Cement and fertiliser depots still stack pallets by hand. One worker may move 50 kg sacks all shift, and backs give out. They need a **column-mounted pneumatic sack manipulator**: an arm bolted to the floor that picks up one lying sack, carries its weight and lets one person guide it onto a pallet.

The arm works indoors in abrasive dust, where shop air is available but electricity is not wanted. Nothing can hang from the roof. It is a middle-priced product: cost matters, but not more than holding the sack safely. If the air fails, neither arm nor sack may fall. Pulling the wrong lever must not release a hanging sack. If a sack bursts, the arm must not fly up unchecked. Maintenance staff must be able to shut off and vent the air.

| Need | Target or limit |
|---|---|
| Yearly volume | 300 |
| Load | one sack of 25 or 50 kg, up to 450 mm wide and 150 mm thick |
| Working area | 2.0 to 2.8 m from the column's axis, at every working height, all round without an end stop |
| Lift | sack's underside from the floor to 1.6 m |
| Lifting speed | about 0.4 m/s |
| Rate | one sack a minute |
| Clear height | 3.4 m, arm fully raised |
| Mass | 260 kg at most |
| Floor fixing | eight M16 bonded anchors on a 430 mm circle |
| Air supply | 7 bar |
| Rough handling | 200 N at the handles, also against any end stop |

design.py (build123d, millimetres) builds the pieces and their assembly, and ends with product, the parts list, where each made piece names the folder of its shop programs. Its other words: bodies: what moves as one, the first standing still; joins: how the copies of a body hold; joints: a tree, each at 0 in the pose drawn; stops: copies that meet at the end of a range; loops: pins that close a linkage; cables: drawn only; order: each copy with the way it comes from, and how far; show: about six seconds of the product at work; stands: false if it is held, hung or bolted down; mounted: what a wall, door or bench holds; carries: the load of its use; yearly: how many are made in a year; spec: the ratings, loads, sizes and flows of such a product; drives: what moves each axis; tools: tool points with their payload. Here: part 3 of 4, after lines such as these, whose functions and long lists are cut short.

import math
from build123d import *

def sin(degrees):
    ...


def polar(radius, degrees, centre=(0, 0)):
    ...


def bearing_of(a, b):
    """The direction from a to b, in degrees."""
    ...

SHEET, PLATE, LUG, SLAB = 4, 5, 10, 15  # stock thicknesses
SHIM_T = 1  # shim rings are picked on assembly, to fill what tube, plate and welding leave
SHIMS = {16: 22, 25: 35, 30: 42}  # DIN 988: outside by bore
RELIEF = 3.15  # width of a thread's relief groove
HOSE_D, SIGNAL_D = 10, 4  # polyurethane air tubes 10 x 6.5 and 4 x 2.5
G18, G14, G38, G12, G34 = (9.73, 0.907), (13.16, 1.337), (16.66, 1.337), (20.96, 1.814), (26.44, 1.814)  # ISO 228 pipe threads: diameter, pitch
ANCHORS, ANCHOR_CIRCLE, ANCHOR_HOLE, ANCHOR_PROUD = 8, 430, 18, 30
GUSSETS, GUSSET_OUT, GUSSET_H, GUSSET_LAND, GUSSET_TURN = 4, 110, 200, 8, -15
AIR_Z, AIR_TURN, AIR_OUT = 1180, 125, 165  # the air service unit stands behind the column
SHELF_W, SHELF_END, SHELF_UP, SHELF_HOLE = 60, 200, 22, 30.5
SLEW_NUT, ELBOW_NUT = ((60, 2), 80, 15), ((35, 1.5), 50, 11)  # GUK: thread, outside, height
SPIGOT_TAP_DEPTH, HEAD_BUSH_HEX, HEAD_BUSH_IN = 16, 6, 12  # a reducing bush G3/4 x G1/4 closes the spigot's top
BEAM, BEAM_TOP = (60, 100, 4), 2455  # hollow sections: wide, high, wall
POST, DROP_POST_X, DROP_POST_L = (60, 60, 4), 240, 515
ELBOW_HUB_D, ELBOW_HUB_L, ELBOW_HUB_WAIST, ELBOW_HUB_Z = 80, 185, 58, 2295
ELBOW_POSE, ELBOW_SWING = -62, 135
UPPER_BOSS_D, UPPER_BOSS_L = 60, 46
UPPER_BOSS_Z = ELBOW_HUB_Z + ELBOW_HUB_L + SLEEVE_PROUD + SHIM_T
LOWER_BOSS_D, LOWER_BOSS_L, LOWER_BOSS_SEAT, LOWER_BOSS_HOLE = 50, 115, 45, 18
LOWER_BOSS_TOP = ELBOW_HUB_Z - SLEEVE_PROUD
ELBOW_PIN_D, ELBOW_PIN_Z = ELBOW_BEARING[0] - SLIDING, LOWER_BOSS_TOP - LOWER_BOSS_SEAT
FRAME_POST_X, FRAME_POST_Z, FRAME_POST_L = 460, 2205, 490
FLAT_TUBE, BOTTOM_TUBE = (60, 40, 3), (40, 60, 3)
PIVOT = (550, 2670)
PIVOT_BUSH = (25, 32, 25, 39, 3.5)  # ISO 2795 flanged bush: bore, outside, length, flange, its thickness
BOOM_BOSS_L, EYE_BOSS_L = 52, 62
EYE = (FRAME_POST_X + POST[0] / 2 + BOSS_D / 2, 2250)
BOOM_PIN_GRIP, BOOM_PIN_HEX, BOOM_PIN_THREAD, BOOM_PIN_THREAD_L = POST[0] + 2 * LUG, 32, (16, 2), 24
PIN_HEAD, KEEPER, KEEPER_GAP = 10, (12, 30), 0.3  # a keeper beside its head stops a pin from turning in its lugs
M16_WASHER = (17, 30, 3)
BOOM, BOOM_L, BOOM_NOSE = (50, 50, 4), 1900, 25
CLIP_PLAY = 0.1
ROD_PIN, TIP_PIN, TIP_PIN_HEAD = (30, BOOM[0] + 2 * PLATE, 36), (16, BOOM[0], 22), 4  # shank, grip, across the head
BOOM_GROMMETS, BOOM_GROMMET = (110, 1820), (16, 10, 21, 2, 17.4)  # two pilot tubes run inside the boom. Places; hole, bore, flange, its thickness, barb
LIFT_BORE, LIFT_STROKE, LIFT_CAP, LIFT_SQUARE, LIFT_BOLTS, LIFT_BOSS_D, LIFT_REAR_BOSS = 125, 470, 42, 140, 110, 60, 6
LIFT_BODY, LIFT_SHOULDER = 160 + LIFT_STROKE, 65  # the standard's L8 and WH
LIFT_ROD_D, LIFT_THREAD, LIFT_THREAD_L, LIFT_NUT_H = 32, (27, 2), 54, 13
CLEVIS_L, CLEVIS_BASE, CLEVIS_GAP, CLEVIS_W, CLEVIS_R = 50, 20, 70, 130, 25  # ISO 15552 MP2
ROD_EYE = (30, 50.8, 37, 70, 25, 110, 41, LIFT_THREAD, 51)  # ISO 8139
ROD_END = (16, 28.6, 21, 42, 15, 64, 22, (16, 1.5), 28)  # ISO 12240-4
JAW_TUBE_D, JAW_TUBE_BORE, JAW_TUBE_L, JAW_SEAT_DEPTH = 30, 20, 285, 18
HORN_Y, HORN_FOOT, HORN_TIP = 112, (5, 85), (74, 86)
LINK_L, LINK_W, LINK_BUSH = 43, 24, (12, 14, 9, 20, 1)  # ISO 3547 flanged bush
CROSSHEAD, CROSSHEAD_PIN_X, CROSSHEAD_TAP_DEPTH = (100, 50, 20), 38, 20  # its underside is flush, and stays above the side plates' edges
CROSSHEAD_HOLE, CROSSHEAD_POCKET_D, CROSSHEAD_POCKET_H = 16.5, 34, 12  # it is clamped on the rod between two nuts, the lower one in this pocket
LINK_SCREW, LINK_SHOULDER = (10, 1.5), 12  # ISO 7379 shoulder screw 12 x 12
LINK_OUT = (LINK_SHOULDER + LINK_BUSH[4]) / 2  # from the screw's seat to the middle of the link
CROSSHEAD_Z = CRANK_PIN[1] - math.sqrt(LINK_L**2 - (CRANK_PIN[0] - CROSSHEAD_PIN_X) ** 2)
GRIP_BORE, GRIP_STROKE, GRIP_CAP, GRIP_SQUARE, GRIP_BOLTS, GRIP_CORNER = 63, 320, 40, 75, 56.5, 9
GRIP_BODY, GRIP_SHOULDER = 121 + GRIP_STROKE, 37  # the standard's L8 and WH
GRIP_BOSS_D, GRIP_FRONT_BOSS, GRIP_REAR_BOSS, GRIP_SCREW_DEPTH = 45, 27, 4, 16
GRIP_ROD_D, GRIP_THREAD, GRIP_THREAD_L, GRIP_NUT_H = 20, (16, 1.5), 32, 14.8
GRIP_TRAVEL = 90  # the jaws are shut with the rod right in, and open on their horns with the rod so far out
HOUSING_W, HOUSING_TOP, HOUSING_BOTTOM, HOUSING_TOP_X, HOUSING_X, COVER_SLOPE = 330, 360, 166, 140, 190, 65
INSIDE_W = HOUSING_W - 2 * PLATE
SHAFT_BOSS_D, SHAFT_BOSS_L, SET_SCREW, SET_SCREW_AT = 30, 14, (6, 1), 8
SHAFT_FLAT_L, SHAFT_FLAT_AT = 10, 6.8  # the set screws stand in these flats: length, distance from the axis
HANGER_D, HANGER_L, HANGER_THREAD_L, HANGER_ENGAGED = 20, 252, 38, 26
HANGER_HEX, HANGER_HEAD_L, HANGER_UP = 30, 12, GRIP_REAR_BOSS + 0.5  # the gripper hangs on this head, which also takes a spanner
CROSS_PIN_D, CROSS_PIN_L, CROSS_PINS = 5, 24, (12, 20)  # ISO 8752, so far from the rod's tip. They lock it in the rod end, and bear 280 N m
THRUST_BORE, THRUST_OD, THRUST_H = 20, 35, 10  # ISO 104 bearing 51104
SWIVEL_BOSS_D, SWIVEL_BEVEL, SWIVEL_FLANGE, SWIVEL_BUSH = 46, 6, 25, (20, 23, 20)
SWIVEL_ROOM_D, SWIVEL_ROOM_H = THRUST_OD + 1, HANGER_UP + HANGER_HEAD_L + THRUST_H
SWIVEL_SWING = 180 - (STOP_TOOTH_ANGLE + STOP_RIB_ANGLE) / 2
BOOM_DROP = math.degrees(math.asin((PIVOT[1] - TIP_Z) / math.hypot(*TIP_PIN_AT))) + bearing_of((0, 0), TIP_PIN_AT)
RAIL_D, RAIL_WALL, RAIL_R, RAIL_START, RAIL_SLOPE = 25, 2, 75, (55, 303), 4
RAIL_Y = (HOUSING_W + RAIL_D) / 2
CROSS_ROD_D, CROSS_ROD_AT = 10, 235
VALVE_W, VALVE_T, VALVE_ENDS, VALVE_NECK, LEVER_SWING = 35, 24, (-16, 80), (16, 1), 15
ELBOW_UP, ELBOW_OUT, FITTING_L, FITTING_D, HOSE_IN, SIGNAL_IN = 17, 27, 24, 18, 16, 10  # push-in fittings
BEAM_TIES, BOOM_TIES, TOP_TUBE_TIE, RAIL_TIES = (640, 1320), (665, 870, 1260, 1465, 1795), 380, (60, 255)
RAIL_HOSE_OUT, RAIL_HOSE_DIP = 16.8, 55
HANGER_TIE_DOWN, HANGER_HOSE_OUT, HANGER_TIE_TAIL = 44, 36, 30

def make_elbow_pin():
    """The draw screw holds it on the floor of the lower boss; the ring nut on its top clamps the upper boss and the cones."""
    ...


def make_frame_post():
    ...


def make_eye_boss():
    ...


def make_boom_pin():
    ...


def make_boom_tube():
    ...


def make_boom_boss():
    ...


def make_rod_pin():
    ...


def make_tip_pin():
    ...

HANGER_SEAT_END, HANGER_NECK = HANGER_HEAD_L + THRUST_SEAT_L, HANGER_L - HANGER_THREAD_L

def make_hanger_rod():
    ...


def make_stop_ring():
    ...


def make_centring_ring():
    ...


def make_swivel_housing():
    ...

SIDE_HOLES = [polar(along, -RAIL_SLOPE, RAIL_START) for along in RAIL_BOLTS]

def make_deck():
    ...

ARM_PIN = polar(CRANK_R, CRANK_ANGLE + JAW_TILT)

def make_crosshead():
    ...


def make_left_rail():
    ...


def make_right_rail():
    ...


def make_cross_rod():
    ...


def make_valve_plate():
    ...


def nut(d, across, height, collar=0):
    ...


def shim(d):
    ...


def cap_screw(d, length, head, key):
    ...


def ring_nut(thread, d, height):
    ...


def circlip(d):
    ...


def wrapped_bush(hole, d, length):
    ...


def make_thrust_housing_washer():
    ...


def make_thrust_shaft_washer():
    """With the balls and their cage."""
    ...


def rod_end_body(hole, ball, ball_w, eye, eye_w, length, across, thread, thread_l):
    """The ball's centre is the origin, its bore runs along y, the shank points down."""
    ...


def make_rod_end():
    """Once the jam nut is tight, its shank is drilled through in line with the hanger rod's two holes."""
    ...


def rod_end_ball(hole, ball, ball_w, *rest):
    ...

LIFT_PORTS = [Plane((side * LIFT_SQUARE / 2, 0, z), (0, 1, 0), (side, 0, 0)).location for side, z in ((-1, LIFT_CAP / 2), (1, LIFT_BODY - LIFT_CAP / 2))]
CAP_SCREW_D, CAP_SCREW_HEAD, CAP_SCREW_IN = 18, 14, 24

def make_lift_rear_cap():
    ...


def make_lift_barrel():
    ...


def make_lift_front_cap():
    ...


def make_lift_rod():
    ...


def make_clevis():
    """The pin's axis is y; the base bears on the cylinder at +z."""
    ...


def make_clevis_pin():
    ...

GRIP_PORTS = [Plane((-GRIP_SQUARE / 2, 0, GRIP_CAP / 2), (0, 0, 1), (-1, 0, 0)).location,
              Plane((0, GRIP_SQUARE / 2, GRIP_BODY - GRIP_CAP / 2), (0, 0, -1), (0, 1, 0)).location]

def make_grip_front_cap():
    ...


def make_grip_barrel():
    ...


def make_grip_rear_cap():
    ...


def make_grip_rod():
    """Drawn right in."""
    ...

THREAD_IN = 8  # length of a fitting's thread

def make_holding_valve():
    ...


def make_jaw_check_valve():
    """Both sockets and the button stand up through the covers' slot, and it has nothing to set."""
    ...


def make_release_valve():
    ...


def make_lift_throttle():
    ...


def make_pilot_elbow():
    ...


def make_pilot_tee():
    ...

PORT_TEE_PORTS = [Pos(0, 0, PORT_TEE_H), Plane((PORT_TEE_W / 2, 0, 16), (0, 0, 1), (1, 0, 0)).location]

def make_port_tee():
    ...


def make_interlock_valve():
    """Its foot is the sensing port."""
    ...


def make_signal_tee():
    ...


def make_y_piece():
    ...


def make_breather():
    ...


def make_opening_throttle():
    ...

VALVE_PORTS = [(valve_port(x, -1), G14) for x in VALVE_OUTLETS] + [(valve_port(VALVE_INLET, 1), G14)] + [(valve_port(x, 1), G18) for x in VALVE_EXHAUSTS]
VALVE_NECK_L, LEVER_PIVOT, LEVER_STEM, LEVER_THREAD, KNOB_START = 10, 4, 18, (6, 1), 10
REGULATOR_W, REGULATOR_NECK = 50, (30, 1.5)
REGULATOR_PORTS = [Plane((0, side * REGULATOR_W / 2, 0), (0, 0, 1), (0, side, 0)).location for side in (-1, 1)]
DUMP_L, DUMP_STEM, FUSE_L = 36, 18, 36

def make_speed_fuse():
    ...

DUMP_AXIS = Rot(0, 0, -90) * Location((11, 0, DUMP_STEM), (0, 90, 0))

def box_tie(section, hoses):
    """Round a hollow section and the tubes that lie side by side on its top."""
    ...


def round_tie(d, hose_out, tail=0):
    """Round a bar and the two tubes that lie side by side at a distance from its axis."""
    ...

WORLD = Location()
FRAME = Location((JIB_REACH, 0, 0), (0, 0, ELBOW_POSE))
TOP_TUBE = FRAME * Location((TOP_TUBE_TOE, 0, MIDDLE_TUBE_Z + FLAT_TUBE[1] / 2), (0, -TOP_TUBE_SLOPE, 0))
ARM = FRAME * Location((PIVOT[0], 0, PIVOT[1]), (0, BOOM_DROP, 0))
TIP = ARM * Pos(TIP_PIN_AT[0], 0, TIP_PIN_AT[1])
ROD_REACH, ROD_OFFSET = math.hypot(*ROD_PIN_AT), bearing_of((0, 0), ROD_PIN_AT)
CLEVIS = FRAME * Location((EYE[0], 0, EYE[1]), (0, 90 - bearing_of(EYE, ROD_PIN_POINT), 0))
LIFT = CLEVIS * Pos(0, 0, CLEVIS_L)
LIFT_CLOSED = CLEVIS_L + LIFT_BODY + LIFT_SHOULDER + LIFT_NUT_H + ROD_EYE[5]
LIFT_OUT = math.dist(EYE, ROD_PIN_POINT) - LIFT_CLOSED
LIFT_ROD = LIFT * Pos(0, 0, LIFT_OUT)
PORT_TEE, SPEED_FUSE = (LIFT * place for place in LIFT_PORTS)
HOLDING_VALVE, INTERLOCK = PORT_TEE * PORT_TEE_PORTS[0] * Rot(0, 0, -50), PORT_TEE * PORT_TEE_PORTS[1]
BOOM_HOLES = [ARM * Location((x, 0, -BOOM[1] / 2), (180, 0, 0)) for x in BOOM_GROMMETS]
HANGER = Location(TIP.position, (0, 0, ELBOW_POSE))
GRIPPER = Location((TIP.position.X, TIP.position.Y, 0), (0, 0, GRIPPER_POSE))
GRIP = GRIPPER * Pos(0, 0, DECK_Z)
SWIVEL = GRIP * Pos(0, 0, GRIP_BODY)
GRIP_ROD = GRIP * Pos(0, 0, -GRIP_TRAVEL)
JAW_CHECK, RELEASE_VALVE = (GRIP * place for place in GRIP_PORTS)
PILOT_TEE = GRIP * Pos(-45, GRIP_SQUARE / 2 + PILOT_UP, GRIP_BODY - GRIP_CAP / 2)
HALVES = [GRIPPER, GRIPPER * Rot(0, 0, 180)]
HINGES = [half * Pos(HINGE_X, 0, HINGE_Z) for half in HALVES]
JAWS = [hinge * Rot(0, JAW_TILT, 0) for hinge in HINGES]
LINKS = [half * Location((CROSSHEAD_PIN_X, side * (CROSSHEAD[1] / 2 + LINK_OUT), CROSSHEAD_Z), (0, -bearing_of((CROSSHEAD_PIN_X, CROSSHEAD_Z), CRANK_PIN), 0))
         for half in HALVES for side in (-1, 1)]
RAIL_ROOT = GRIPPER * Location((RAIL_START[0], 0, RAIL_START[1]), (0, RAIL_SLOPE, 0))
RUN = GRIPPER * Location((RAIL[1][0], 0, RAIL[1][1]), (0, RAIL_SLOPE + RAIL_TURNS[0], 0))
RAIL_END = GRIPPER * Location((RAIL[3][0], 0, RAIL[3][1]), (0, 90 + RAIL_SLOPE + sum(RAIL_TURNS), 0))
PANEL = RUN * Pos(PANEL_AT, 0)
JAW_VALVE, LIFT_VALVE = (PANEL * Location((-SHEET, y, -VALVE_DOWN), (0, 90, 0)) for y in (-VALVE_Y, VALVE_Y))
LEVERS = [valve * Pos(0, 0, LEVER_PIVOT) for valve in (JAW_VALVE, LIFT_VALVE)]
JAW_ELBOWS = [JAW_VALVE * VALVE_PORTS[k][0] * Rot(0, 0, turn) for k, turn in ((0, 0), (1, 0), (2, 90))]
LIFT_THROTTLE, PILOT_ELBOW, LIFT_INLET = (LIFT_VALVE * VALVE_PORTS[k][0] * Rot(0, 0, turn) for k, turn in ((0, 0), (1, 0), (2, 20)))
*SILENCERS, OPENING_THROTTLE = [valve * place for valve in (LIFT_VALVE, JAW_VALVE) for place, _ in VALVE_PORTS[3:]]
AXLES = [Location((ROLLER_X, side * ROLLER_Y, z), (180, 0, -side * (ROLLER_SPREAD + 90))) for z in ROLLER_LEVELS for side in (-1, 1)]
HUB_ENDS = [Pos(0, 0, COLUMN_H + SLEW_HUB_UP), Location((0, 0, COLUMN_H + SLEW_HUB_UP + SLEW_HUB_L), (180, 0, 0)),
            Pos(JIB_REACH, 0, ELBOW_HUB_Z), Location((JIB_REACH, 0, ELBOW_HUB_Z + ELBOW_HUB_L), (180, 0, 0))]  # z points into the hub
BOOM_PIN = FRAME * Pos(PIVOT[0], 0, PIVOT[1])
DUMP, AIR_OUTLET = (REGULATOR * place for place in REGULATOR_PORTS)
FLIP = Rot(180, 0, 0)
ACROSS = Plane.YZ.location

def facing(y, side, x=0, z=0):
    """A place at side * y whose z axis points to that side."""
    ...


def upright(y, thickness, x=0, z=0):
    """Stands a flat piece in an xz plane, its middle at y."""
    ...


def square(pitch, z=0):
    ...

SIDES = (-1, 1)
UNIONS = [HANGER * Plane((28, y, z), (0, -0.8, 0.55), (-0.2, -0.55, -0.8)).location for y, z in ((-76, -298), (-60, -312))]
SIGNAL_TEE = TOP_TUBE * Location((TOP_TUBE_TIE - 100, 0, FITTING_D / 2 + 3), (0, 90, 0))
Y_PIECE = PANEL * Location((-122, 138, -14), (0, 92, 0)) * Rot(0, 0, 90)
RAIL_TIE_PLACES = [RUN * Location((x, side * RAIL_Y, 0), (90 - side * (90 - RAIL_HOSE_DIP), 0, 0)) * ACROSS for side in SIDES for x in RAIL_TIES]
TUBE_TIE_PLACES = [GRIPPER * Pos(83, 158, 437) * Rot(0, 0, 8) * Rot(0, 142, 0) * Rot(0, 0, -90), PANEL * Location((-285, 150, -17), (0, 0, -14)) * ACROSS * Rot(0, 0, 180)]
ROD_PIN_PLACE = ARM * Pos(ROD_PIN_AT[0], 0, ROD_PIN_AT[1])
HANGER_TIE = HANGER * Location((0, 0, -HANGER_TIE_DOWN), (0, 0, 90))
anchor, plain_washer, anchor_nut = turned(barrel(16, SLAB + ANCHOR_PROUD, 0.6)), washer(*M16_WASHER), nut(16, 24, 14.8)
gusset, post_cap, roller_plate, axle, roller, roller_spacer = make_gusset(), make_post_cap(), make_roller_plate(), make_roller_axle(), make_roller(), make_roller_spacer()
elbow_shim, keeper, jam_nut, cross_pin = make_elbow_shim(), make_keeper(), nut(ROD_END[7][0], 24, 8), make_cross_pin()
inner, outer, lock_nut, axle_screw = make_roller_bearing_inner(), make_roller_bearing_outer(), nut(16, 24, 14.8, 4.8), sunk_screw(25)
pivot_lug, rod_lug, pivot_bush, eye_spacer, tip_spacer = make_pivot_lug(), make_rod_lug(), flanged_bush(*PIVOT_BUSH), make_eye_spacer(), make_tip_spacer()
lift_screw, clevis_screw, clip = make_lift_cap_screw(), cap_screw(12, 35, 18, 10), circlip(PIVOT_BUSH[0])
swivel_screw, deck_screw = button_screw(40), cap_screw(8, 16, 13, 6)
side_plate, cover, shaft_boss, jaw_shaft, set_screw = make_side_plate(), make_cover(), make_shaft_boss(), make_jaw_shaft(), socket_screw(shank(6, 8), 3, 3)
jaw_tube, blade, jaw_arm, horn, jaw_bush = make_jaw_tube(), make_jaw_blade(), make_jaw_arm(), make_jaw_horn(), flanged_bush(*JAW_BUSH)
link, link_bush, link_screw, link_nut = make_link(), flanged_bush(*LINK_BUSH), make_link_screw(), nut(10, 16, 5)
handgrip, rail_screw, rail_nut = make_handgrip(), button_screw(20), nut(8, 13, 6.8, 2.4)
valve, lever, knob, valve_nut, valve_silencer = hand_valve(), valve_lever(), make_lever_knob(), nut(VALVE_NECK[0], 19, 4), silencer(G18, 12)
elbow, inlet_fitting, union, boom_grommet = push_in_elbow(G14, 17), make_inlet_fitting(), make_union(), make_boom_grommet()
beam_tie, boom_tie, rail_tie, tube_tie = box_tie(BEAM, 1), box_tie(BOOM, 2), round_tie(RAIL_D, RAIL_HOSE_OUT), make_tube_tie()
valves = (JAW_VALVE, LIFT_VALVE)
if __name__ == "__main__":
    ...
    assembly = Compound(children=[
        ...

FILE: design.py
        FRAME * Location((FRAME_POST_X, 0, FRAME_POST_Z), (0, -90, 0)) * make_frame_post(),  # Frame post-1
        *[FRAME * Pos(FRAME_POST_X, 0, FRAME_POST_Z + z) * post_cap for z in (-SHEET, FRAME_POST_L)],  # Post cap
        *[FRAME * upright(side * (POST[0] + LUG) / 2, LUG, *PIVOT) * pivot_lug for side in SIDES],  # Pivot lug
        FRAME * upright(0, EYE_BOSS_L, *EYE) * make_eye_boss(),  # Eye boss-1
        *[FRAME * facing(EYE_BOSS_L / 2, side, *EYE) * pivot_bush for side in SIDES],  # Pivot bush
        FRAME * Pos(0, 0, ELBOW_PIN_Z) * make_elbow_pin(),  # Elbow pin-1
        FRAME * Pos(0, 0, UPPER_BOSS_Z - SHIM_T) * elbow_shim,  # Elbow shim-2
        FRAME * Pos(0, 0, UPPER_BOSS_Z + UPPER_BOSS_L) * ring_nut(*ELBOW_NUT),  # Elbow nut-1
        FRAME * Pos(0, 0, LOWER_BOSS_TOP - LOWER_BOSS_L) * FLIP * cap_screw(16, 90, 24, 14),  # Draw screw-1
        BOOM_PIN * facing(BOOM_PIN_GRIP / 2, -1, -(BOOM_PIN_HEX + KEEPER[0]) / 2 - KEEPER_GAP) * keeper,  # Keeper-1
        BOOM_PIN * facing(-BOOM_PIN_GRIP / 2, 1) * Rot(0, 0, 90) * make_boom_pin(),  # Boom pin-1
        BOOM_PIN * facing(BOOM_PIN_GRIP / 2, 1) * shim(PIVOT_BUSH[0]),  # Boom pin shim-1
        BOOM_PIN * facing(BOOM_PIN_GRIP / 2 + SHIM_T, 1) * plain_washer,  # Washer-13
        BOOM_PIN * facing(BOOM_PIN_GRIP / 2 + SHIM_T + M16_WASHER[2], 1) * lock_nut,  # Lock nut-5
        TOP_TUBE * Pos(TOP_TUBE_TIE, 0, -FLAT_TUBE[1] / 2) * ACROSS * box_tie(FLAT_TUBE, 1),  # Frame tie-1
        SIGNAL_TEE * make_signal_tee(),  # Signal tee-1

        ARM * make_boom_tube(),  # Boom tube-1
        ARM * upright(0, BOOM_BOSS_L) * make_boom_boss(),  # Boom boss-1
        *[ARM * facing(BOOM_BOSS_L / 2, side) * pivot_bush for side in SIDES],  # Pivot bush
        *[ROD_PIN_PLACE * upright(side * (BOOM[0] + PLATE) / 2, PLATE) * rod_lug for side in SIDES],  # Rod lug
        ROD_PIN_PLACE * facing(ROD_PIN[1] / 2, -1, 0, (ROD_PIN[2] + KEEPER[0]) / 2 + KEEPER_GAP) * Rot(0, 0, 90) * keeper,  # Keeper-2
        ROD_PIN_PLACE * facing(-ROD_PIN[1] / 2, 1) * make_rod_pin(),  # Rod pin-1
        ROD_PIN_PLACE * facing(ROD_PIN[1] / 2, 1) * shim(ROD_PIN[0]),  # Rod pin shim-1
        ROD_PIN_PLACE * facing(ROD_PIN[1] / 2 + SHIM_T + 1.5 * CLIP_PLAY, 1) * circlip(ROD_PIN[0]),  # Rod pin clip-1
        *[ROD_PIN_PLACE * facing(ROD_EYE[2] / 2, side) * eye_spacer for side in SIDES],  # Eye spacer
        ROD_PIN_PLACE * facing(0, 1) * rod_end_ball(*ROD_EYE),  # Rod eye ball-1
        TIP * facing(0, 1) * rod_end_ball(*ROD_END),  # Rod end ball-1
        *[TIP * facing(ROD_END[2] / 2, side) * tip_spacer for side in SIDES],  # Tip spacer
        TIP * facing(-TIP_PIN[1] / 2 - SHIM_T, 1) * make_tip_pin(),  # Tip pin-1
        TIP * facing(TIP_PIN[1] / 2, -1) * shim(TIP_PIN[0]),  # Tip shim-1
        TIP * facing(TIP_PIN[1] / 2 + 1.5 * CLIP_PLAY, 1) * circlip(TIP_PIN[0]),  # Tip clip-1
        *[ARM * Pos(x, 0) * ACROSS * boom_tie for x in BOOM_TIES],  # Boom tie
        *[place * boom_grommet for place in BOOM_HOLES],  # Boom grommet

        LIFT * make_lift_rear_cap(),  # Lift rear cap-1
        LIFT * make_lift_barrel(),  # Lift barrel-1
        LIFT * make_lift_front_cap(),  # Lift front cap-1
        *[LIFT * place * lift_screw for place in square(LIFT_BOLTS, LIFT_BODY)],  # Lift cap screw
        LIFT_ROD * make_lift_rod(),  # Lift rod-1
        LIFT_ROD * Pos(0, 0, LIFT_BODY + LIFT_SHOULDER) * nut(LIFT_THREAD[0], 41, LIFT_NUT_H),  # Lift rod nut-1
        LIFT_ROD * Pos(0, 0, LIFT_CLOSED - CLEVIS_L) * rod_end_body(*ROD_EYE),  # Rod eye-1
        CLEVIS * make_clevis(),  # Clevis-1
        *[CLEVIS * place * FLIP * clevis_screw for place in square(LIFT_BOLTS, CLEVIS_L - CLEVIS_BASE)],  # Clevis screw
        CLEVIS * facing(0, 1) * make_clevis_pin(),  # Clevis pin-1
        *[CLEVIS * facing(CLEVIS_W / 2 + 1.5 * CLIP_PLAY, side) * clip for side in SIDES],  # Clevis clip
        PORT_TEE * make_port_tee(),  # Port tee-1
        HOLDING_VALVE * make_holding_valve(),  # Holding valve-1
        INTERLOCK * make_interlock_valve(),  # Interlock valve-1
        SPEED_FUSE * make_speed_fuse(),  # Speed fuse-1
        SPEED_FUSE * Pos(0, 0, FUSE_L) * make_breather(),  # Breather-1

        HANGER * make_rod_end(),  # Rod end-1
        HANGER * Pos(0, 0, -ROD_END[5]) * FLIP * jam_nut,  # Jam nut-1
        HANGER_TIE * round_tie(ROD_END[6] - 0.4, HANGER_HOSE_OUT, HANGER_TIE_TAIL),  # Hanger tie-1
        SWIVEL * Pos(0, 0, HANGER_UP) * make_hanger_rod(),  # Hanger rod-1

        *[SWIVEL * upright(0, CROSS_PIN_L, 0, HANGER_UP + HANGER_L - down) * cross_pin for down in CROSS_PINS],  # Cross pin
        SWIVEL * Pos(0, 0, HANGER_UP) * make_stop_ring(),  # Stop ring-1
        SWIVEL * Pos(0, 0, SWIVEL_ROOM_H - THRUST_H) * make_thrust_shaft_washer(),  # Thrust shaft washer-1
        SWIVEL * Pos(0, 0, SWIVEL_ROOM_H) * FLIP * make_thrust_housing_washer(),  # Thrust housing washer-1
        SWIVEL * make_swivel_housing(),  # Swivel housing-1
        SWIVEL * Pos(0, 0, SWIVEL_ROOM_H) * wrapped_bush(*SWIVEL_BUSH),  # Swivel bush-1
        *[SWIVEL * place * swivel_screw for place in square(GRIP_BOLTS, SWIVEL_FLANGE)],  # Swivel screw
        SWIVEL * make_centring_ring(),  # Centring ring-1

        GRIP * make_grip_front_cap(),  # Grip front cap-1
        GRIP * make_grip_barrel(),  # Grip barrel-1
        GRIP * make_grip_rear_cap(),  # Grip rear cap-1
        GRIP_ROD * make_grip_rod(),  # Grip rod-1
        GRIP_ROD * Pos(0, 0, -GRIP_SHOULDER) * FLIP * nut(GRIP_THREAD[0], 24, GRIP_NUT_H),  # Grip rod nut-1
        JAW_CHECK * make_jaw_check_valve(),  # Jaw check valve-1
        RELEASE_VALVE * make_release_valve(),  # Release valve-1
        PILOT_TEE * make_pilot_tee(),  # Pilot tee-1
        *[GRIP * place * FLIP * deck_screw for place in square(GRIP_BOLTS, -PLATE)],  # Deck screw
        *[GRIPPER * upright(side * (HOUSING_W - PLATE) / 2, PLATE) * side_plate for side in SIDES],  # Side plate
        *[half * Pos(0, 0, HOUSING_TOP) * cover for half in HALVES],  # Cover
        GRIP * make_deck(),  # Deck-1
        *[hinge * Rot(0, 0, turn) * facing(-INSIDE_W / 2, 1) * shaft_boss for hinge in HINGES for turn in (0, 180)],  # Shaft boss
        *[hinge * Pos(0, side * (INSIDE_W / 2 - SET_SCREW_AT), -SHAFT_FLAT_AT - 8) * FLIP * set_screw for hinge in HINGES for side in SIDES],  # Set screw
        *[hinge * upright(0, HOUSING_W) * jaw_shaft for hinge in HINGES],  # Jaw shaft
        *[jaw * upright(0, JAW_TUBE_L) * jaw_tube for jaw in JAWS],  # Jaw tube
        *[jaw * facing(JAW_TUBE_L / 2, side) * jaw_bush for jaw in JAWS for side in SIDES],  # Jaw bush
        *[jaw * blade for jaw in JAWS],  # Jaw blade
        *[jaw * upright(side * (CROSSHEAD[1] - LUG) / 2, LUG) * jaw_arm for jaw in JAWS for side in SIDES],  # Jaw arm
        *[hinge * upright(HORN_Y, PLATE) * horn for hinge in HINGES],  # Jaw horn
        GRIPPER * Pos(0, 0, CROSSHEAD_Z) * make_crosshead(),  # Crosshead-1
        GRIPPER * Pos(0, 0, CROSSHEAD_Z - CROSSHEAD[2] / 2 + CROSSHEAD_POCKET_H) * FLIP * jam_nut,  # Jam nut-2
        *[place * upright(0, LUG) * link for place in LINKS],  # Link
        *[place * facing(LUG / 2, -side, x) * link_bush for place, side in zip(LINKS, 2 * SIDES) for x in (0, LINK_L)],  # Link bush
        *[place * facing(-LINK_OUT, side, x) * link_screw for place, side in zip(LINKS, 2 * SIDES) for x in (0, LINK_L)],  # Link screw
        *[jaw * facing(LUG - CROSSHEAD[1] / 2, -side, *ARM_PIN) * link_nut for jaw in JAWS for side in SIDES],  # Link nut

        RAIL_ROOT * Pos(0, -RAIL_Y) * make_left_rail(),  # Left rail-1
        RAIL_ROOT * Pos(0, RAIL_Y) * make_right_rail(),  # Right rail-1
        RUN * facing(0, 1, CROSS_ROD_AT) * make_cross_rod(),  # Cross rod-1
        PANEL * make_valve_plate(),  # Valve plate-1
        *[RAIL_END * Pos(0, side * RAIL_Y) * handgrip for side in SIDES],  # Handgrip
        *[GRIPPER * facing(HOUSING_W / 2 + 2 * RAIL_WALL, side, *hole) * rail_screw for side in SIDES for hole in SIDE_HOLES],  # Rail screw
        *[GRIPPER * facing(-INSIDE_W / 2, -side, *hole) * rail_nut for side in SIDES for hole in SIDE_HOLES],  # Rail nut
        JAW_VALVE * valve,  # Jaw valve-1
        LEVERS[0] * lever,  # Jaw lever-1
        LIFT_VALVE * valve,  # Lift valve-1
        LEVERS[1] * lever,  # Lift lever-1
        *[place * knob for place in LEVERS],  # Lever knob
        *[place * Pos(0, 0, SHEET) * valve_nut for place in valves],  # Valve nut
        *[place * elbow for place in [LIFT_INLET, *JAW_ELBOWS]],  # Elbow fitting
        LIFT_THROTTLE * make_lift_throttle(),  # Lift throttle-1
        PILOT_ELBOW * make_pilot_elbow(),  # Pilot elbow-1
        OPENING_THROTTLE * make_opening_throttle(),  # Opening throttle-1
        *[place * valve_silencer for place in SILENCERS],  # Valve silencer
        *[place * union for place in UNIONS],  # Union
        Y_PIECE * make_y_piece(),  # Y piece-1
        *[place * rail_tie for place in RAIL_TIE_PLACES],  # Rail tie
        *[place * tube_tie for place in TUBE_TIE_PLACES],  # Tube tie
    ])


# ---------------------------------------------------------------- product
BAR, LIFT_BAR, RELEASE_BAR, FUSE_LITRES, PAYLOAD_KG, HAND_NEWTONS = 7, 5.6, 2.2, 120, 50, 200
BLUE, STEEL, ZINC, BLACK = "#1f4690 paint", "ground steel", "zinc steel", "black plastic"
S235, S355, C45, ALUMINIUM = "mild steel S235", "structural steel S355", "steel C45", "aluminium 6061-T6"
ALLOY_STEEL, WEAR_PLATE, SHIM_STEEL = "alloy steel 42CrMo4", "wear steel 450 HB", "steel DC01"


def point(frame, x=0, y=0, z=0):
    return [round(v, 4) for v in (frame * Pos(x, y, z)).position]


def way(frame, x=0, y=0, z=0):
    return [round(v, 6) for v in ((frame * Pos(x, y, z)).position - frame.position).normalized()]


def copies(name, *numbers):
    return [f"{name}-{n}" for n in numbers]


def every(name, count):
    return copies(name, *range(1, count + 1))


def one(*names):
    return [f"{name}-1" for name in names]


def made(name, material=S235, finish=BLUE, **more):
    return {name: {"folder": name.lower().replace(" ", "_"), "material": material, "finish": finish, **more}}


def unit(name, sold_as, material, finish, grams, *threads, **more):
    return {name: {"bought": sold_as, "material": material, "finish": finish, "grams": grams, **({"threads": list(threads)} if threads else {}), **more}}


def standard(name, size, finish=ZINC):
    return {name: {"bought": size, "finish": finish}}


def male(size, start, end, frame=WORLD):
    return {"male": True, "d": size[0], "pitch": size[1], "from": point(frame, z=start), "to": point(frame, z=end)}


def female(size, start, end, frame=WORLD):
    return {**male(size, start, end, frame), "male": False}


def fitting(name, sold_as, thread, grams, *threads, material="nickel-plated brass and PBT", finish=BLACK):
    return unit(name, sold_as, material, finish, grams, male(thread, 0, -THREAD_IN), *threads)


LIFT_CYLINDER = f"air cylinder ISO 15552 {LIFT_BORE} x {LIFT_STROKE}, cushioned, 10 bar"
GRIP_CYLINDER = f"air cylinder ISO 15552 {GRIP_BORE} x {GRIP_STROKE}, cushioned, 10 bar"
SLEW_TAPER, ELBOW_TAPER = "taper roller bearing 32013, 65 x 100 x 23", "taper roller bearing 32008, 40 x 68 x 19"
THRUST_BEARING = "thrust ball bearing 51104 to ISO 104, 20 x 35 x 10"
ROTARY_ELBOW, DUMP_VALVE = "rotary push-in elbow G1/4, 10 mm tube, 10 bar", "venting shut-off valve 3/2 G1/4, 10 bar"
HAND_VALVES = {name: f"hand lever valve 5/3 G1/4, {centre} centre, spring-centred, 10 bar" for name, centre in (("Lift", "exhaust"), ("Jaw", "closed"))}
EYE_M27, END_M16 = "rod eye ISO 8139 M27 x 2, bore 30, 80 kN", "rod end ISO 12240-4, female M16 x 1.5, bore 16, 28 kN"
CLEVIS_SET = "rear clevis ISO 15552 MP2 for bore 125, with pin and circlips"
VALVE_THREADS = [male(VALVE_NECK, 0, VALVE_NECK_L), *[female(thread, 0, -10, place) for place, thread in VALVE_PORTS]]
BEARING_STEEL, DIE_CAST, CAP_FINISH = "bearing steel 100Cr6", "aluminium A380", "dark grey paint"

PIECES = {}
for entry in [
    *map(made, ["Base flange", "Gusset", "Column pipe", "Guide tube", "Column cap", "Air shelf", "Jib beam", "Drop post", "Post cap", "Brace", "Brace head", "Stop peg",
                "Stop fan", "Middle tube", "Bottom tube", "Top tube", "Frame post", "Pivot lug", "Keeper", "Boom tube", "Rod lug", "Side plate", "Cover",
                "Jaw horn", "Link", "Crosshead", "Cross rod", "Valve plate"]),
    *[made(name, S355) for name in ["Spigot", "Slew hub", "Elbow hub", "Roller plate", "Upper boss", "Lower boss", "Eye boss", "Boom boss", "Deck", "Shaft boss",
                                    "Jaw tube", "Jaw arm", "Left rail", "Right rail"]],
    made("Jaw blade", WEAR_PLATE),
    made("Jaw shaft", C45),
    made("Roller", "PA6", "#e6e0cc plastic"),
    made("Roller axle", S355, "blackened steel"),
    *[made(name, finish=ZINC) for name in ["Roller spacer", "Eye spacer", "Tip spacer", "Centring ring"]],
    made("Stop ring", S355, ZINC),
    *[made(name, SHIM_STEEL, "steel") for name in ["Slew shim", "Elbow shim"]],
    *[made(name, S355, "steel") for name in ["Slew spacer", "Elbow spacer"]],
    *[made(name, C45, STEEL) for name in ["Slew sleeve", "Elbow sleeve", "Elbow pin"]],
    *[made(name, C45, "blackened steel") for name in ["Boom pin", "Rod pin", "Tip pin"]],
    made("Hanger rod", ALLOY_STEEL, ZINC, threads=[male(ROD_END[7], HANGER_NECK + RELIEF, HANGER_L)]),
    made("Swivel housing", ALUMINIUM, "black paint"),

    standard("Washer", "ISO7089 M16"), standard("Anchor nut", "ISO4032 M16"), standard("Lock nut", "ISO7040 M16"),
    standard("Axle screw", "ISO10642 M10x25", "blackened steel"), standard("Draw screw", "ISO4762 M16x90", "blackened steel"),
    standard("Clevis screw", "ISO4762 M12x35"), standard("Deck screw", "ISO4762 M8x16"), standard("Set screw", "ISO4026 M6x8", "blackened steel"),
    standard("Swivel screw", "ISO7380 M8x40"), standard("Rail screw", "ISO7380 M8x20"), standard("Rail nut", "ISO7040 M8"),
    standard("Jam nut", "ISO4035 M16x1.5"), standard("Link nut", "ISO4035 M10"), standard("Grip rod nut", "ISO4032 M16x1.5"),
    standard("Roller bearing inner", "BEARING 6204", STEEL), standard("Roller bearing outer", "BEARING 6204", STEEL),
    # An anchor is bonded 125 deep in the concrete, and its nut draws the flange down on that; only what stands above the floor is drawn
    unit("Anchor", "bonded anchor stud M16, 8.8", "bolt steel 23MnB4", ZINC, 70, male((16, 2), 0, SLAB + ANCHOR_PROUD)),
    *[unit(name, f"circlip DIN 471 for a {d} mm shaft", "spring steel", "blackened steel", grams, flexible=True)
      for name, d, grams in [("Tip clip", 16, 0.7), ("Clevis clip", 25, 1.9), ("Rod pin clip", 30, 3.3)]],
    unit("Link screw", f"shoulder screw ISO 7379 12 x {LINK_SHOULDER}, M10, 12.9", ALLOY_STEEL, "blackened steel", 33, male(LINK_SCREW, -3, -16)),
    *[unit(name, f"self-locking ring nut GUK M{thread[0]} x {thread[1]}", C45, "blackened steel", grams, female(thread, 0, height))
      for name, (thread, _, height), grams in [("Slew nut", SLEW_NUT, 240), ("Elbow nut", ELBOW_NUT, 76)]],
    *[unit(name, f"shim ring {d} x {SHIMS[d]} x {SHIM_T}, steel, DIN 988", SHIM_STEEL, STEEL, grams)
      for name, d, grams in [("Tip shim", 16, 1.4), ("Boom pin shim", 25, 3.7), ("Rod pin shim", 30, 5.3)]],
    unit("Cross pin", f"spring pin ISO 8752 {CROSS_PIN_D} x {CROSS_PIN_L}", "spring steel", ZINC, 2.2),
    unit("Slew cup", SLEW_TAPER, BEARING_STEEL, STEEL, 180), unit("Slew cone", SLEW_TAPER, BEARING_STEEL, STEEL, 450),
    unit("Elbow cup", ELBOW_TAPER, BEARING_STEEL, STEEL, 89), unit("Elbow cone", ELBOW_TAPER, BEARING_STEEL, STEEL, 181),
    unit("Slew seal", "rotary shaft seal 80 x 100 x 10, type A, nbr", "rubber NBR", "black rubber", 42),
    unit("Elbow seal", "rotary shaft seal 50 x 68 x 8, type A, nbr", "rubber NBR", "black rubber", 20),
    unit("Thrust housing washer", THRUST_BEARING, BEARING_STEEL, STEEL, 14.4), unit("Thrust shaft washer", THRUST_BEARING, BEARING_STEEL, STEEL, 24.6),
    unit("Pivot bush", "flanged sintered bush 25 x 32 x 25, flange 39 x 3.5", "sintered bronze", "bronze", 61),
    unit("Jaw bush", "flanged sintered bush 16 x 22 x 16, flange 28 x 3", "sintered bronze", "bronze", 24),
    unit("Link bush", "flanged composite bush 12 x 14 x 9, flange 20", "phosphor bronze", "bronze", 4),
    unit("Swivel bush", "wrapped bush ISO 3547 20 x 23 x 20, PTFE-lined", "phosphor bronze", "bronze", 16),
    unit("Rod end", END_M16, C45, ZINC, 177, female(ROD_END[7], -ROD_END[5], ROD_END[8] - ROD_END[5])), unit("Rod end ball", END_M16, BEARING_STEEL, STEEL, 53),
    unit("Rod eye", EYE_M27, C45, ZINC, 900, female(LIFT_THREAD, -ROD_EYE[5], ROD_EYE[8] - ROD_EYE[5])), unit("Rod eye ball", EYE_M27, BEARING_STEEL, STEEL, 280),

    unit("Lift rear cap", LIFT_CYLINDER, DIE_CAST, CAP_FINISH, 1500, female(G12, 0, -12, LIFT_PORTS[0]), *[female((12, 1.75), 0, 20, place) for place in square(LIFT_BOLTS)]),
    unit("Lift barrel", LIFT_CYLINDER, "aluminium 6063-T6", "anodised aluminium", 4600,
         *[female((12, 1.75), 0, -CAP_SCREW_IN - 4, place) for place in square(LIFT_BOLTS, LIFT_BODY - LIFT_CAP)]),
    unit("Lift front cap", LIFT_CYLINDER, DIE_CAST, CAP_FINISH, 1700, female(G12, 0, -12, LIFT_PORTS[1])),
    unit("Lift cap screw", LIFT_CYLINDER, C45, ZINC, 65, male((12, 1.75), -LIFT_CAP + 4, -LIFT_CAP - CAP_SCREW_IN)),
    unit("Lift rod", LIFT_CYLINDER, C45, "chrome", 5400, male(LIFT_THREAD, LIFT_BODY + LIFT_SHOULDER, LIFT_BODY + LIFT_SHOULDER + LIFT_THREAD_L)),
    unit("Lift rod nut", "piston rod nut M27 x 2", C45, ZINC, 90, female(LIFT_THREAD, 0, LIFT_NUT_H)),
    unit("Clevis", CLEVIS_SET, DIE_CAST, CAP_FINISH, 1350), unit("Clevis pin", CLEVIS_SET, C45, STEEL, 530),
    unit("Grip front cap", GRIP_CYLINDER, DIE_CAST, "anodised aluminium", 520, female(G38, 0, -12, GRIP_PORTS[0]),
         *[female((8, 1.25), 0, GRIP_SCREW_DEPTH, place) for place in square(GRIP_BOLTS)]),
    unit("Grip barrel", GRIP_CYLINDER, "aluminium 6063-T6", "anodised aluminium", 1500),
    unit("Grip rear cap", GRIP_CYLINDER, DIE_CAST, "anodised aluminium", 460, female(G38, 0, -12, GRIP_PORTS[1]),
         *[female((8, 1.25), GRIP_BODY, GRIP_BODY - GRIP_SCREW_DEPTH, place) for place in square(GRIP_BOLTS)]),
    unit("Grip rod", GRIP_CYLINDER, C45, "chrome", 1300, male(GRIP_THREAD, -GRIP_SHOULDER, -GRIP_SHOULDER - GRIP_THREAD_L)),

    unit("Filter regulator", "filter regulator G1/4 with reverse flow, 40 micron, with gauge, 0.5 to 8.5 bar", DIE_CAST, "light grey paint", 420,
         male(REGULATOR_NECK, SHELF_UP, SHELF_UP + 14), *[female(G14, 0, -10, place) for place in REGULATOR_PORTS]),
    unit("Regulator nut", "panel nut M30 x 1.5", ALUMINIUM, "aluminium", 7, female(REGULATOR_NECK, 0, 6)),
    fitting("Dump valve", DUMP_VALVE, G14, 110, female(G14, DUMP_L, DUMP_L - 10), material="brass CW617N", finish="nickel"),
    unit("Dump handle", DUMP_VALVE, "PA6", "red plastic", 3),
    fitting("Inlet fitting", "push-in fitting G1/4, 10 mm tube, 10 bar", G14, 25),
    fitting("Elbow fitting", "swivel elbow G1/4, push-in for 10 mm tube, 10 bar", G14, 32),
    fitting("Pilot elbow", "swivel elbow G1/4, push-in for 4 mm tube, 10 bar", G14, 17),
    fitting("Holding valve", "pilot-operated check valve G1/4 with meter-out throttle and hand release, push-in elbow for 10 mm tube, 4 mm pilot, 10 bar", G14, 75),
    fitting("Jaw check valve", "pilot-operated check valve G3/8 with hand release, push-in elbow for 10 mm tube, 4 mm pilot, 10 bar", G38, 80),
    fitting("Release valve", "pilot-operated 2/2 blocking valve G3/8, normally shut both ways, with meter-out throttle and hand release, push-in elbow for 10 mm tube, "
            "4 mm pilot, 10 bar", G38, 95),
    fitting("Lift throttle", f"pressure regulator G1/4 with meter-in throttle and free return, push-in elbow for 10 mm tube, set to {LIFT_BAR} bar, 10 bar", G14, 85),
    fitting("Opening throttle", "exhaust throttle with sintered silencer G1/8, knurled knob", G18, 18, material="brass CW617N", finish="brass"),
    fitting("Speed fuse", f"flow fuse G1/2, shuts at {FUSE_LITRES} l/min out of the cylinder, resets through its bleed, free flow inward, 10 bar", G12, 50,
            female(G12, FUSE_L, FUSE_L - 10), material=ALUMINIUM, finish="black paint"),
    fitting("Port tee", "street tee G1/2 male, two G1/4 female, 16 bar", G12, 65, *[female(G14, 0, -10, place) for place in PORT_TEE_PORTS], material=ALUMINIUM, finish="black paint"),
    fitting("Interlock valve", f"adjustable pressure valve 3/2 with G1/4 sensing stud, passes below {RELEASE_BAR} bar and vents its outlet above, push-in for 4 mm tube, 10 bar",
            G14, 75, material=ALUMINIUM, finish="black paint"),
    unit("Head bush", "reducing bush G3/4 x G1/4, tapped through", "brass CW617N", "nickel", 75, male(G34, 0, -HEAD_BUSH_IN), female(G14, HEAD_BUSH_HEX, -HEAD_BUSH_IN)),
    fitting("Rotary stud", ROTARY_ELBOW, G14, 45, material="brass CW617N", finish="nickel"), unit("Rotary body", ROTARY_ELBOW, ALUMINIUM, "aluminium", 40),
    fitting("Breather", "flat sintered breather G1/2", G12, 30, material="brass CW617N", finish="brass"),
    fitting("Valve silencer", "sintered silencer G1/8", G18, 6, material="brass CW617N", finish="brass"),
    unit("Union", "push-in union, 10 mm tube, 10 bar", "PBT-GF30", BLACK, 12), unit("Y piece", "push-in Y, 10 mm tube, 10 bar", "PBT-GF30", BLACK, 22),
    unit("Signal tee", "push-in reducing tee, 10 mm tube with a 4 mm branch, 10 bar", "PBT-GF30", BLACK, 15),
    unit("Pilot tee", "push-in tee, 4 mm tube, 10 bar", "PBT-GF30", BLACK, 5),
    *[unit(f"{name} valve", sold_as, DIE_CAST, "black paint", 230, *VALVE_THREADS) for name, sold_as in HAND_VALVES.items()],
    *[unit(f"{name} lever", sold_as, C45, ZINC, 8, male(LEVER_THREAD, KNOB_START - 2, LEVER_STEM)) for name, sold_as in HAND_VALVES.items()],
    unit("Lever knob", "tapered lever knob M6, 57 long", "bakelite", BLACK, 12, female(LEVER_THREAD, KNOB_START, LEVER_STEM + 2)),
    unit("Valve nut", "panel nut M16 x 1", "brass C360", "nickel", 4, female(VALVE_NECK, 0, 4)),
    unit("Grommet", "push-in rubber grommet for a 19 mm bore, passes 10 mm", "rubber EPDM", "black rubber", 3),
    unit("Boom grommet", f"barbed push-in rubber grommet for a {BOOM_GROMMET[0]} mm hole in a {BOOM[2]} mm wall, passes {BOOM_GROMMET[1]} mm", "rubber EPDM", "black rubber", 1.5),
    unit("Handgrip", "rubber handgrip for 25 mm tube, 115 long", "rubber EPDM", "black rubber", 35),
    unit("Beam tie", "cable tie 4.8 x 370, nylon, 220 N", "PA6", "white plastic", 2, flexible=True),
    unit("Boom tie", "cable tie 4.8 x 250, nylon, 220 N", "PA6", "white plastic", 1.5, flexible=True),
    unit("Frame tie", "cable tie 4.8 x 250, nylon, 220 N", "PA6", BLACK, 1.5, flexible=True),
    unit("Hanger tie", "cable tie 4.8 x 200, nylon, 220 N", "PA6", "white plastic", 1, flexible=True),
    unit("Rail tie", "cable tie 4.8 x 200, nylon, 220 N", "PA6", BLACK, 1, flexible=True),
    unit("Tube tie", "cable tie 4.8 x 120, nylon, 220 N", "PA6", BLACK, 0.7, flexible=True),
]:
    PIECES.update(entry)

PAIRS = [(1, 2), (3, 4), (5, 6), (7, 8)]
AXLE_WASHERS = every("Washer", ANCHORS + len(AXLES))[ANCHORS:]
BODIES = {
    "column": one("Base flange", "Column pipe", "Column cap", "Spigot"),
    "jib": [*one("Slew hub", "Elbow hub", "Jib beam", "Drop post", "Post cap", "Brace", "Brace head", "Stop peg", "Rotary body"),
            *[copy for name in ("Roller plate", "Slew cup", "Slew seal", "Elbow cup", "Elbow seal", "Beam tie") for copy in every(name, 2)],
            *[copy for name in ("Roller axle", "Roller spacer", "Lock nut", "Axle screw") for copy in every(name, 4)], *every("Roller bearing inner", 8), *AXLE_WASHERS],
    **{f"roller {n}": [f"Roller-{n}", *copies("Roller bearing outer", *pair)] for n, pair in enumerate(PAIRS, 1)},
    "frame": [*one("Upper boss", "Lower boss", "Stop fan", "Middle tube", "Bottom tube", "Top tube", "Frame post", "Eye boss", "Elbow pin", "Elbow spacer", "Elbow nut",
                   "Draw screw", "Keeper", "Boom pin", "Boom pin shim", "Frame tie", "Signal tee"), "Washer-13", "Lock nut-5", *copies("Post cap", 2, 3),
              *[copy for name in ("Pivot lug", "Pivot bush", "Elbow cone", "Elbow sleeve", "Elbow shim") for copy in every(name, 2)]],
    "boom": [*one("Boom tube", "Boom boss", "Rod pin", "Rod pin shim", "Rod pin clip", "Rod eye ball", "Rod end ball", "Tip pin", "Tip shim", "Tip clip"),
             "Keeper-2", *copies("Pivot bush", 3, 4), *every("Rod lug", 2), *every("Eye spacer", 2), *every("Tip spacer", 2), *every("Boom tie", len(BOOM_TIES)),
             *every("Boom grommet", 2)],
    "lift barrel": [*one("Lift rear cap", "Lift barrel", "Lift front cap", "Clevis", "Clevis pin", "Port tee", "Holding valve", "Interlock valve", "Speed fuse", "Breather"),
                    *every("Lift cap screw", 4), *every("Clevis screw", 4), *every("Clevis clip", 2)],
    "lift rod": one("Lift rod", "Lift rod nut", "Rod eye"),
    # The unions, the tees, the Y and two ties hang on their tubes, and are listed with the nearest link
    "hanger": [*one("Rod end", "Jam nut", "Hanger tie", "Hanger rod", "Stop ring", "Thrust shaft washer"), *every("Cross pin", 2)],
    "gripper": [*one("Thrust housing washer", "Swivel housing", "Swivel bush", "Centring ring", "Grip front cap", "Grip barrel", "Grip rear cap", "Release valve",
                     "Jaw check valve", "Pilot tee", "Deck", "Left rail", "Right rail", "Cross rod", "Valve plate", "Jaw valve", "Lift valve",
                     "Lift throttle", "Pilot elbow", "Opening throttle", "Y piece"), *copies("Elbow fitting", 2, 3, 4, 5), *every("Valve silencer", 3),
                *[copy for name in ("Side plate", "Cover", "Jaw shaft", "Handgrip", "Valve nut", "Union", "Tube tie") for copy in every(name, 2)],
                *[copy for name in ("Swivel screw", "Deck screw", "Shaft boss", "Set screw", "Rail screw", "Rail nut", "Rail tie") for copy in every(name, 4)]],
    "crosshead": [*one("Grip rod", "Grip rod nut", "Crosshead"), "Jam nut-2", *copies("Link screw", 1, 3, 5, 7)],
    **{f"jaw {n}": [f"Jaw tube-{n}", f"Jaw blade-{n}", f"Jaw horn-{n}", *copies("Jaw bush", *pair), *copies("Jaw arm", *pair), *copies("Link nut", *pair),
                    *copies("Link screw", 4 * n - 2, 4 * n)] for n, pair in enumerate(PAIRS[:2], 1)},
    **{f"link {n}": [f"Link-{n}", *copies("Link bush", *pair)] for n, pair in enumerate(PAIRS, 1)},
    "lift lever": ["Lift lever-1", "Lever knob-2"],
    "jaw lever": one("Jaw lever", "Lever knob"),
    "dump handle": one("Dump handle"),
}


def joined(how, host, *others):
    return [[other, host, how] for other in others]


JOINS = [
    # MAG fillet welds
    *joined("weld", "Column pipe-1", *one("Base flange", "Column cap", "Air shelf", "Guide tube"), *every("Gusset", GUSSETS)),
    *joined("weld", "Base flange-1", *every("Gusset", GUSSETS)), *joined("weld", "Column cap-1", "Spigot-1"),
    *joined("weld", "Jib beam-1", *one("Slew hub", "Elbow hub", "Drop post", "Brace head")),
    *joined("weld", "Drop post-1", "Post cap-1", "Brace-1", *every("Roller plate", 2)),
    *joined("weld", "Brace head-1", "Brace-1", "Elbow hub-1"), *joined("weld", "Elbow hub-1", "Stop peg-1"),
    *joined("weld", "Frame post-1", *one("Middle tube", "Bottom tube", "Top tube", "Eye boss"), *copies("Post cap", 2, 3), *every("Pivot lug", 2)),
    *joined("weld", "Pivot lug-1", "Keeper-1"), *joined("weld", "Rod lug-1", "Keeper-2"),
    *joined("weld", "Middle tube-1", "Upper boss-1", "Top tube-1"), *joined("weld", "Lower boss-1", "Bottom tube-1", "Stop fan-1"),
    *joined("weld", "Boom tube-1", "Boom boss-1", *every("Rod lug", 2)),
    *[weld for n in (1, 2) for weld in joined("weld", f"Side plate-{n}", "Deck-1", *every("Cover", 2))],
    *joined("weld", "Side plate-1", *copies("Shaft boss", 1, 4)), *joined("weld", "Side plate-2", *copies("Shaft boss", 2, 3)),
    *[weld for n, pair in enumerate(PAIRS[:2], 1) for weld in joined("weld", f"Jaw blade-{n}", f"Jaw tube-{n}", f"Jaw horn-{n}", *copies("Jaw arm", *pair))],
    *[weld for n, pair in enumerate(PAIRS[:2], 1) for weld in joined("weld", f"Jaw tube-{n}", *copies("Jaw arm", *pair))],
    *[weld for rail in one("Left rail", "Right rail") for weld in joined("weld", rail, "Cross rod-1", "Valve plate-1")],
    # Bearings, seals, bushes and pins
    *[fit for hub in ("Slew", "Elbow") for fit in joined("press", f"{hub} hub-1", *every(f"{hub} cup", 2), *every(f"{hub} seal", 2))],
    *[fit for n, pair in enumerate(PAIRS, 1) for fit in joined("press", f"Roller-{n}", *copies("Roller bearing outer", *pair))],
    *[fit for n, pair in enumerate(PAIRS, 1) for fit in joined("press", f"Link-{n}", *copies("Link bush", *pair))],
    *joined("press", "Eye boss-1", *copies("Pivot bush", 1, 2)), *joined("press", "Boom boss-1", *copies("Pivot bush", 3, 4)),
    *joined("press", "Jaw tube-1", *copies("Jaw bush", 1, 2)), *joined("press", "Jaw tube-2", *copies("Jaw bush", 3, 4)),
    *joined("press", "Swivel housing-1", "Swivel bush-1"), *joined("press", "Hanger rod-1", "Thrust shaft washer-1", *every("Cross pin", 2)),
    *joined("press", "Rod end-1", *every("Cross pin", 2)),
    *joined("press", "Guide tube-1", "Grommet-1"), *joined("snap", "Boom tube-1", *every("Boom grommet", 2)),
    *joined("snap", "Clevis pin-1", *every("Clevis clip", 2)), *joined("snap", "Rod pin-1", "Rod pin clip-1"), *joined("snap", "Tip pin-1", "Tip clip-1"),
    *joined("press", "Left rail-1", "Handgrip-1"), *joined("press", "Right rail-1", "Handgrip-2"),
    *joined("tie", "Jib beam-1", *every("Beam tie", 2)), *joined("tie", "Top tube-1", "Frame tie-1"), *joined("tie", "Boom tube-1", *every("Boom tie", len(BOOM_TIES))),
    *joined("tie", "Left rail-1", *copies("Rail tie", 1, 2)), *joined("tie", "Right rail-1", *copies("Rail tie", 3, 4)), *joined("tie", "Rod end-1", "Hanger tie-1"),
]


def boom_drop_at(stroke):
    """How far the boom points down with the lift cylinder so far out."""
    base = math.dist(PIVOT, EYE)
    spread = math.degrees(math.acos((base**2 + ROD_REACH**2 - (LIFT_CLOSED + stroke) ** 2) / (2 * base * ROD_REACH)))
    return ROD_OFFSET - bearing_of(PIVOT, EYE) - spread


def lift_lever(drop):
    """The lift cylinder's lever about the boom's pivot."""
    spread = ROD_OFFSET - bearing_of(PIVOT, EYE) - drop
    return math.dist(PIVOT, EYE) * ROD_REACH * sin(spread) / math.dist(EYE, polar(ROD_REACH, ROD_OFFSET - drop, PIVOT))


def hinge(name, on, moves, frame, axis, limits=None, **more):
    return {"name": name, "type": "hinge", "on": on, "moves": moves, "at": point(frame), "axis": way(frame, *axis), **({"range": list(limits)} if limits else {}), **more}


def slide(name, on, moves, frame, limits, **more):
    return {**hinge(name, on, moves, frame, Z, limits, **more), "type": "slide"}


X, Y, Z, BACK = (1, 0, 0), (0, 1, 0), (0, 0, 1), (0, -1, 0)
LIFT_RANGE = math.floor(BOOM_DROP - boom_drop_at(LIFT_STROKE))
HANGER_SWING, HANGER_TILT = (-105, 50), (-13, 13)
JOINTS = [
    hinge("slew", "column", "jib", HUB_ENDS[0], Z, holds_by="hand"),
    *[hinge(f"roller {n}", "jib", f"roller {n}", place, (0, 0, -1)) for n, place in enumerate(AXLES, 1)],  # idlers: the column turns them as the jib slews
    hinge("elbow", "jib", "frame", FRAME * Pos(0, 0, ELBOW_HUB_Z), Z, (-ELBOW_SWING - ELBOW_POSE, ELBOW_SWING - ELBOW_POSE), holds_by="hand"),
    hinge("lift", "frame", "boom", ARM, BACK, (0, LIFT_RANGE)),
    hinge("clevis", "frame", "lift barrel", CLEVIS, BACK),
    slide("ram", "lift barrel", "lift rod", LIFT * Pos(0, 0, LIFT_BODY), (-LIFT_OUT, LIFT_STROKE - LIFT_OUT)),
    {**hinge("hanger", "boom", "hanger", TIP, BACK, slack=True, after={"lift": 30}), "type": "ball",
     "range": {"turn": list(HANGER_SWING), "tilt": list(HANGER_TILT), "lean": list(HANGER_TILT)}},
    hinge("swivel", "hanger", "gripper", SWIVEL, Z, (-SWIVEL_SWING, SWIVEL_SWING), holds_by="hand"),
    slide("grip", "gripper", "crosshead", GRIP, (0, GRIP_TRAVEL)),  # closed on the floor, the lips slide in under the sack, and the boom rides up 72 mm on its air
    *[hinge(f"jaw {n}", "gripper", f"jaw {n}", place, Y) for n, place in enumerate(HINGES, 1)],
    *[hinge(f"link {n}", "crosshead", f"link {n}", place, Y) for n, place in enumerate(LINKS, 1)],
    *[hinge(name, "gripper", name, place, BACK, (-LEVER_SWING, LEVER_SWING), holds_by="hand")  # the valve's spring centres it
      for name, place in zip(("jaw lever", "lift lever"), LEVERS)],
    hinge("dump handle", "column", "dump handle", DUMP * DUMP_AXIS, Z, (0, 90), holds_by=["Dump valve-1", "Dump handle-1"]),
]
LOOPS = [
    {"between": ["lift rod", "boom"], "at": point(ROD_PIN_PLACE), "axis": way(ARM, *Y)},
    *[{"between": [f"link {n}", f"jaw {(n + 1) // 2}"], "at": point(place, LINK_L), "axis": way(place, *Y)} for n, place in enumerate(LINKS, 1)],
]
STOPS = [
    *[{"joint": "elbow", "at": side * ELBOW_SWING - ELBOW_POSE, "between": ["Stop fan-1", "Stop peg-1"]} for side in SIDES],
    *[{"joint": "swivel", "at": side * SWIVEL_SWING, "between": ["Swivel housing-1", "Stop ring-1"]} for side in SIDES],
    {"joint": "ram", "at": -LIFT_OUT, "between": ["Lift rod-1", "Lift rear cap-1"]},
    {"joint": "ram", "at": LIFT_STROKE - LIFT_OUT, "between": ["Lift rod-1", "Lift front cap-1"]},
    {"joint": "grip", "at": 0, "between": ["Jaw horn-1", "Deck-1"]},
    {"joint": "grip", "at": GRIP_TRAVEL, "between": ["Grip rod-1", "Grip rear cap-1"]},
]

SEALS = 0.95  # the share of a piston's force that its seals leave

LIFT_NEWTONS = LIFT_BAR / 10 * math.pi / 4 * LIFT_BORE**2
GRIP_NEWTONS = BAR / 10 * math.pi / 4 * (GRIP_BORE**2 - GRIP_ROD_D**2)
# Lift: rated with the boom level, where the load asks most, 1890 N m, as the gripper hangs plumb; the peak is on the longest lever.
#   On the floor it gives 2100 N m, and the load asks 1015. The loaded boom needs 4.3 bar at the top of its stroke.
# Grip: each jaw gets 86 N m when open, 76 at the least and 130 when shut, which is 260 to 445 N at its lip; a cradled sack pushes back with 35 to 75 N m.
DRIVES = [
    {"joint": "lift", "by": ["Lift barrel-1", "Lift rod-1"], "speed": 12,
     "rated": round(SEALS * LIFT_NEWTONS * lift_lever(0) / 1000), "peak": round(LIFT_NEWTONS * max(map(lift_lever, range(round(BOOM_DROP)))) / 1000)},
    {"joint": "grip", "by": ["Grip barrel-1", "Grip rod-1"], "speed": 90, "rated": round(SEALS * GRIP_NEWTONS), "peak": round(GRIP_NEWTONS)},
]


def via(body, frame, *spots):
    return [[body, point(frame, *spot)] for spot in spots]


def along(body, frame, heading, *spots):
    return [[body, point(frame, *spot), way(frame, *heading)] for spot in spots]


def out_of(body, frame, mouth=0, deep=HOSE_IN):
    """A tube leaves a push-in socket whose mouth lies on the frame's z axis."""
    return along(body, frame, Z, (0, 0, mouth - deep + 1), (0, 0, mouth + 3))


def into(body, frame, mouth=0, deep=HOSE_IN):
    return along(body, frame, (0, 0, -1), (0, 0, mouth + 3), (0, 0, mouth - deep + 1))


def tube(colour, *runs, d=HOSE_D):
    return {"d": d, "finish": f"{colour} plastic", "through": [spot for run in runs for spot in run]}


def pilot(start, *runs, end):
    """A 4 mm tube between two sockets, each given as body, axis and mouth."""
    return tube(NAVY, out_of(*start, SIGNAL_IN), *runs, into(*end, SIGNAL_IN), d=SIGNAL_D)


def through_boom(side):
    """In through the grommet near the pivot, and out through the one near the tip."""
    y, (first, last) = side * (SIGNAL_D / 2 + 0.1), BOOM_GROMMETS
    floor, reach = -BOOM[1] / 2, BOOM[2] + BOOM_GROMMET[3]
    return [*along("boom", ARM, Z, (first, y, floor - reach), (first, y, floor + reach)), *along("boom", ARM, X, (first + 30, y, 8), (last - 30, y, 8)),
            *along("boom", ARM, (0, 0, -1), (last, y, floor + reach), (last, y, floor - reach))]


def boom_run(ties, side):
    """Under the ties on the boom's back, with some slack before the last."""
    *upper, last = along("boom", ARM, X, *[(x, side * HOSE_D / 2, ON_BOOM) for x in ties])
    return [*upper, *via("boom", ARM, (ties[-1] - 130, 22 + side * HOSE_D / 2, ON_BOOM + 4)), last]


def tied_run(body, ties, out, side):
    return [spot for tie in ties for spot in along(body, tie, Z, (-out, side * HOSE_D / 2, 0))]


def rail_run(ties, side):
    return tied_run("gripper", ties, RAIL_HOSE_OUT, side)


def free_run(tie, side):
    return tied_run("gripper", [TUBE_TIE_PLACES[tie]], 0, -side)


def pilot_run(ties, x, y):
    return [spot for tie in ties for spot in along("gripper", tie, Z, (x, y, 0))]


def hanger_run(side):
    return tied_run("hanger", [HANGER_TIE * FLIP], HANGER_HOSE_OUT, side)


OUTLET = Location((ELBOW_OUT, 0, ELBOW_UP), (0, 90, 0))
AZURE, NAVY, ORANGE = "#3b7fd9", "#1c3a94", "#f2654a"
ON_BEAM, ON_BOOM = BEAM_TOP + HOSE_D / 2 + 0.1, (BOOM[1] + HOSE_D) / 2 + 0.1
NEAR_TIES, FAR_TIES = RAIL_TIE_PLACES[:2], RAIL_TIE_PLACES[2:]
IN_TUBE_TIE, IN_RAIL_TIE = (-4.9, 0), (-10.3, -10.4)  # where a pilot tube lies beside the two air tubes
# Air, no electrics. Supply: shop air, 7 bar, about 45 litres of free air a cycle, through the venting shut-off valve and the filter regulator,
# up the guide tube to the fitting under the head bush, through the rotary elbow, along jib, frame, boom and hanger to the Y, which feeds both hand valves.
# Lift: port A of a 5/3 valve feeds the rear cap through the lift throttle and the holding valve, a piloted check that is screwed to the cylinder.
#   The lift throttle meters the air in, for 12 degrees a second with the empty gripper, and limits it to 5.6 bar: the level boom stalls at 86 kg.
#   Port B feeds the holding valve's pilot; the weight then lowers the boom, at the speed that the holding valve's throttle sets.
#   The valve's centre vents A and B, so no tube holds the load.
# Lost load: the rod side breathes through the speed fuse. The rated speed drives 61 l/min through it; at twice that it shuts, and the trapped air brakes the boom.
#   If a 50 kg sack tears, the gripper still jumps up to 0.5 m, at up to 1.6 m/s, and settles 0.3 m higher at most.
# Grip: the other 5/3 valve's port B closes the jaws through the jaw check valve, and A opens them through the release valve.
#   The release valve's throttle sets the closing speed, and the opening throttle in B's exhaust the opening speed.
# Interlock: the jaw check valve lets air out, and the release valve lets air in or out, only while the interlock valve feeds their pilots from the supply.
#   It is screwed to the cylinder behind the holding valve, and feeds them below 2.2 bar. From floor to top the empty gripper makes 1.25 to 2.0 bar,
#   so empty jaws work at any height; with a hanging 50 kg sack it makes 2.5 to 4.0, so the jaws stay shut until the sack is set down.
#   A 25 kg sack is held in this way only from 0.55 m up. On letting go, the gripper rises 0.25 m at most, at 0.6 m/s.
# Stop: both levers spring back to their centres, which halts boom and jaws where they are.
# If the supply fails or any tube lets go, the holding valve holds the boom and the jaw check valve keeps the jaws shut. Their buttons and the release valve's free them by hand.
# For service: set the gripper down, open the jaws, and turn the shut-off valve, which vents all up to the hand valves, as the gauge shows; then work the jaw lever
#   both ways with the buttons held, and press the holding valve's button.
CABLES = [
    tube(NAVY,  # from the shop's line on the floor
         out_of("column", DUMP * Pos(0, 0, DUMP_L), FITTING_L),
         via("column", Rot(0, 0, AIR_TURN), (185, -165, 1145), (230, -245, 1030), (350, -395, 820), (520, -530, 560), (700, -585, 315), (850, -540, 145),
             (1010, -440, 25), (1040, -300, 5), (805, -155, 5))),
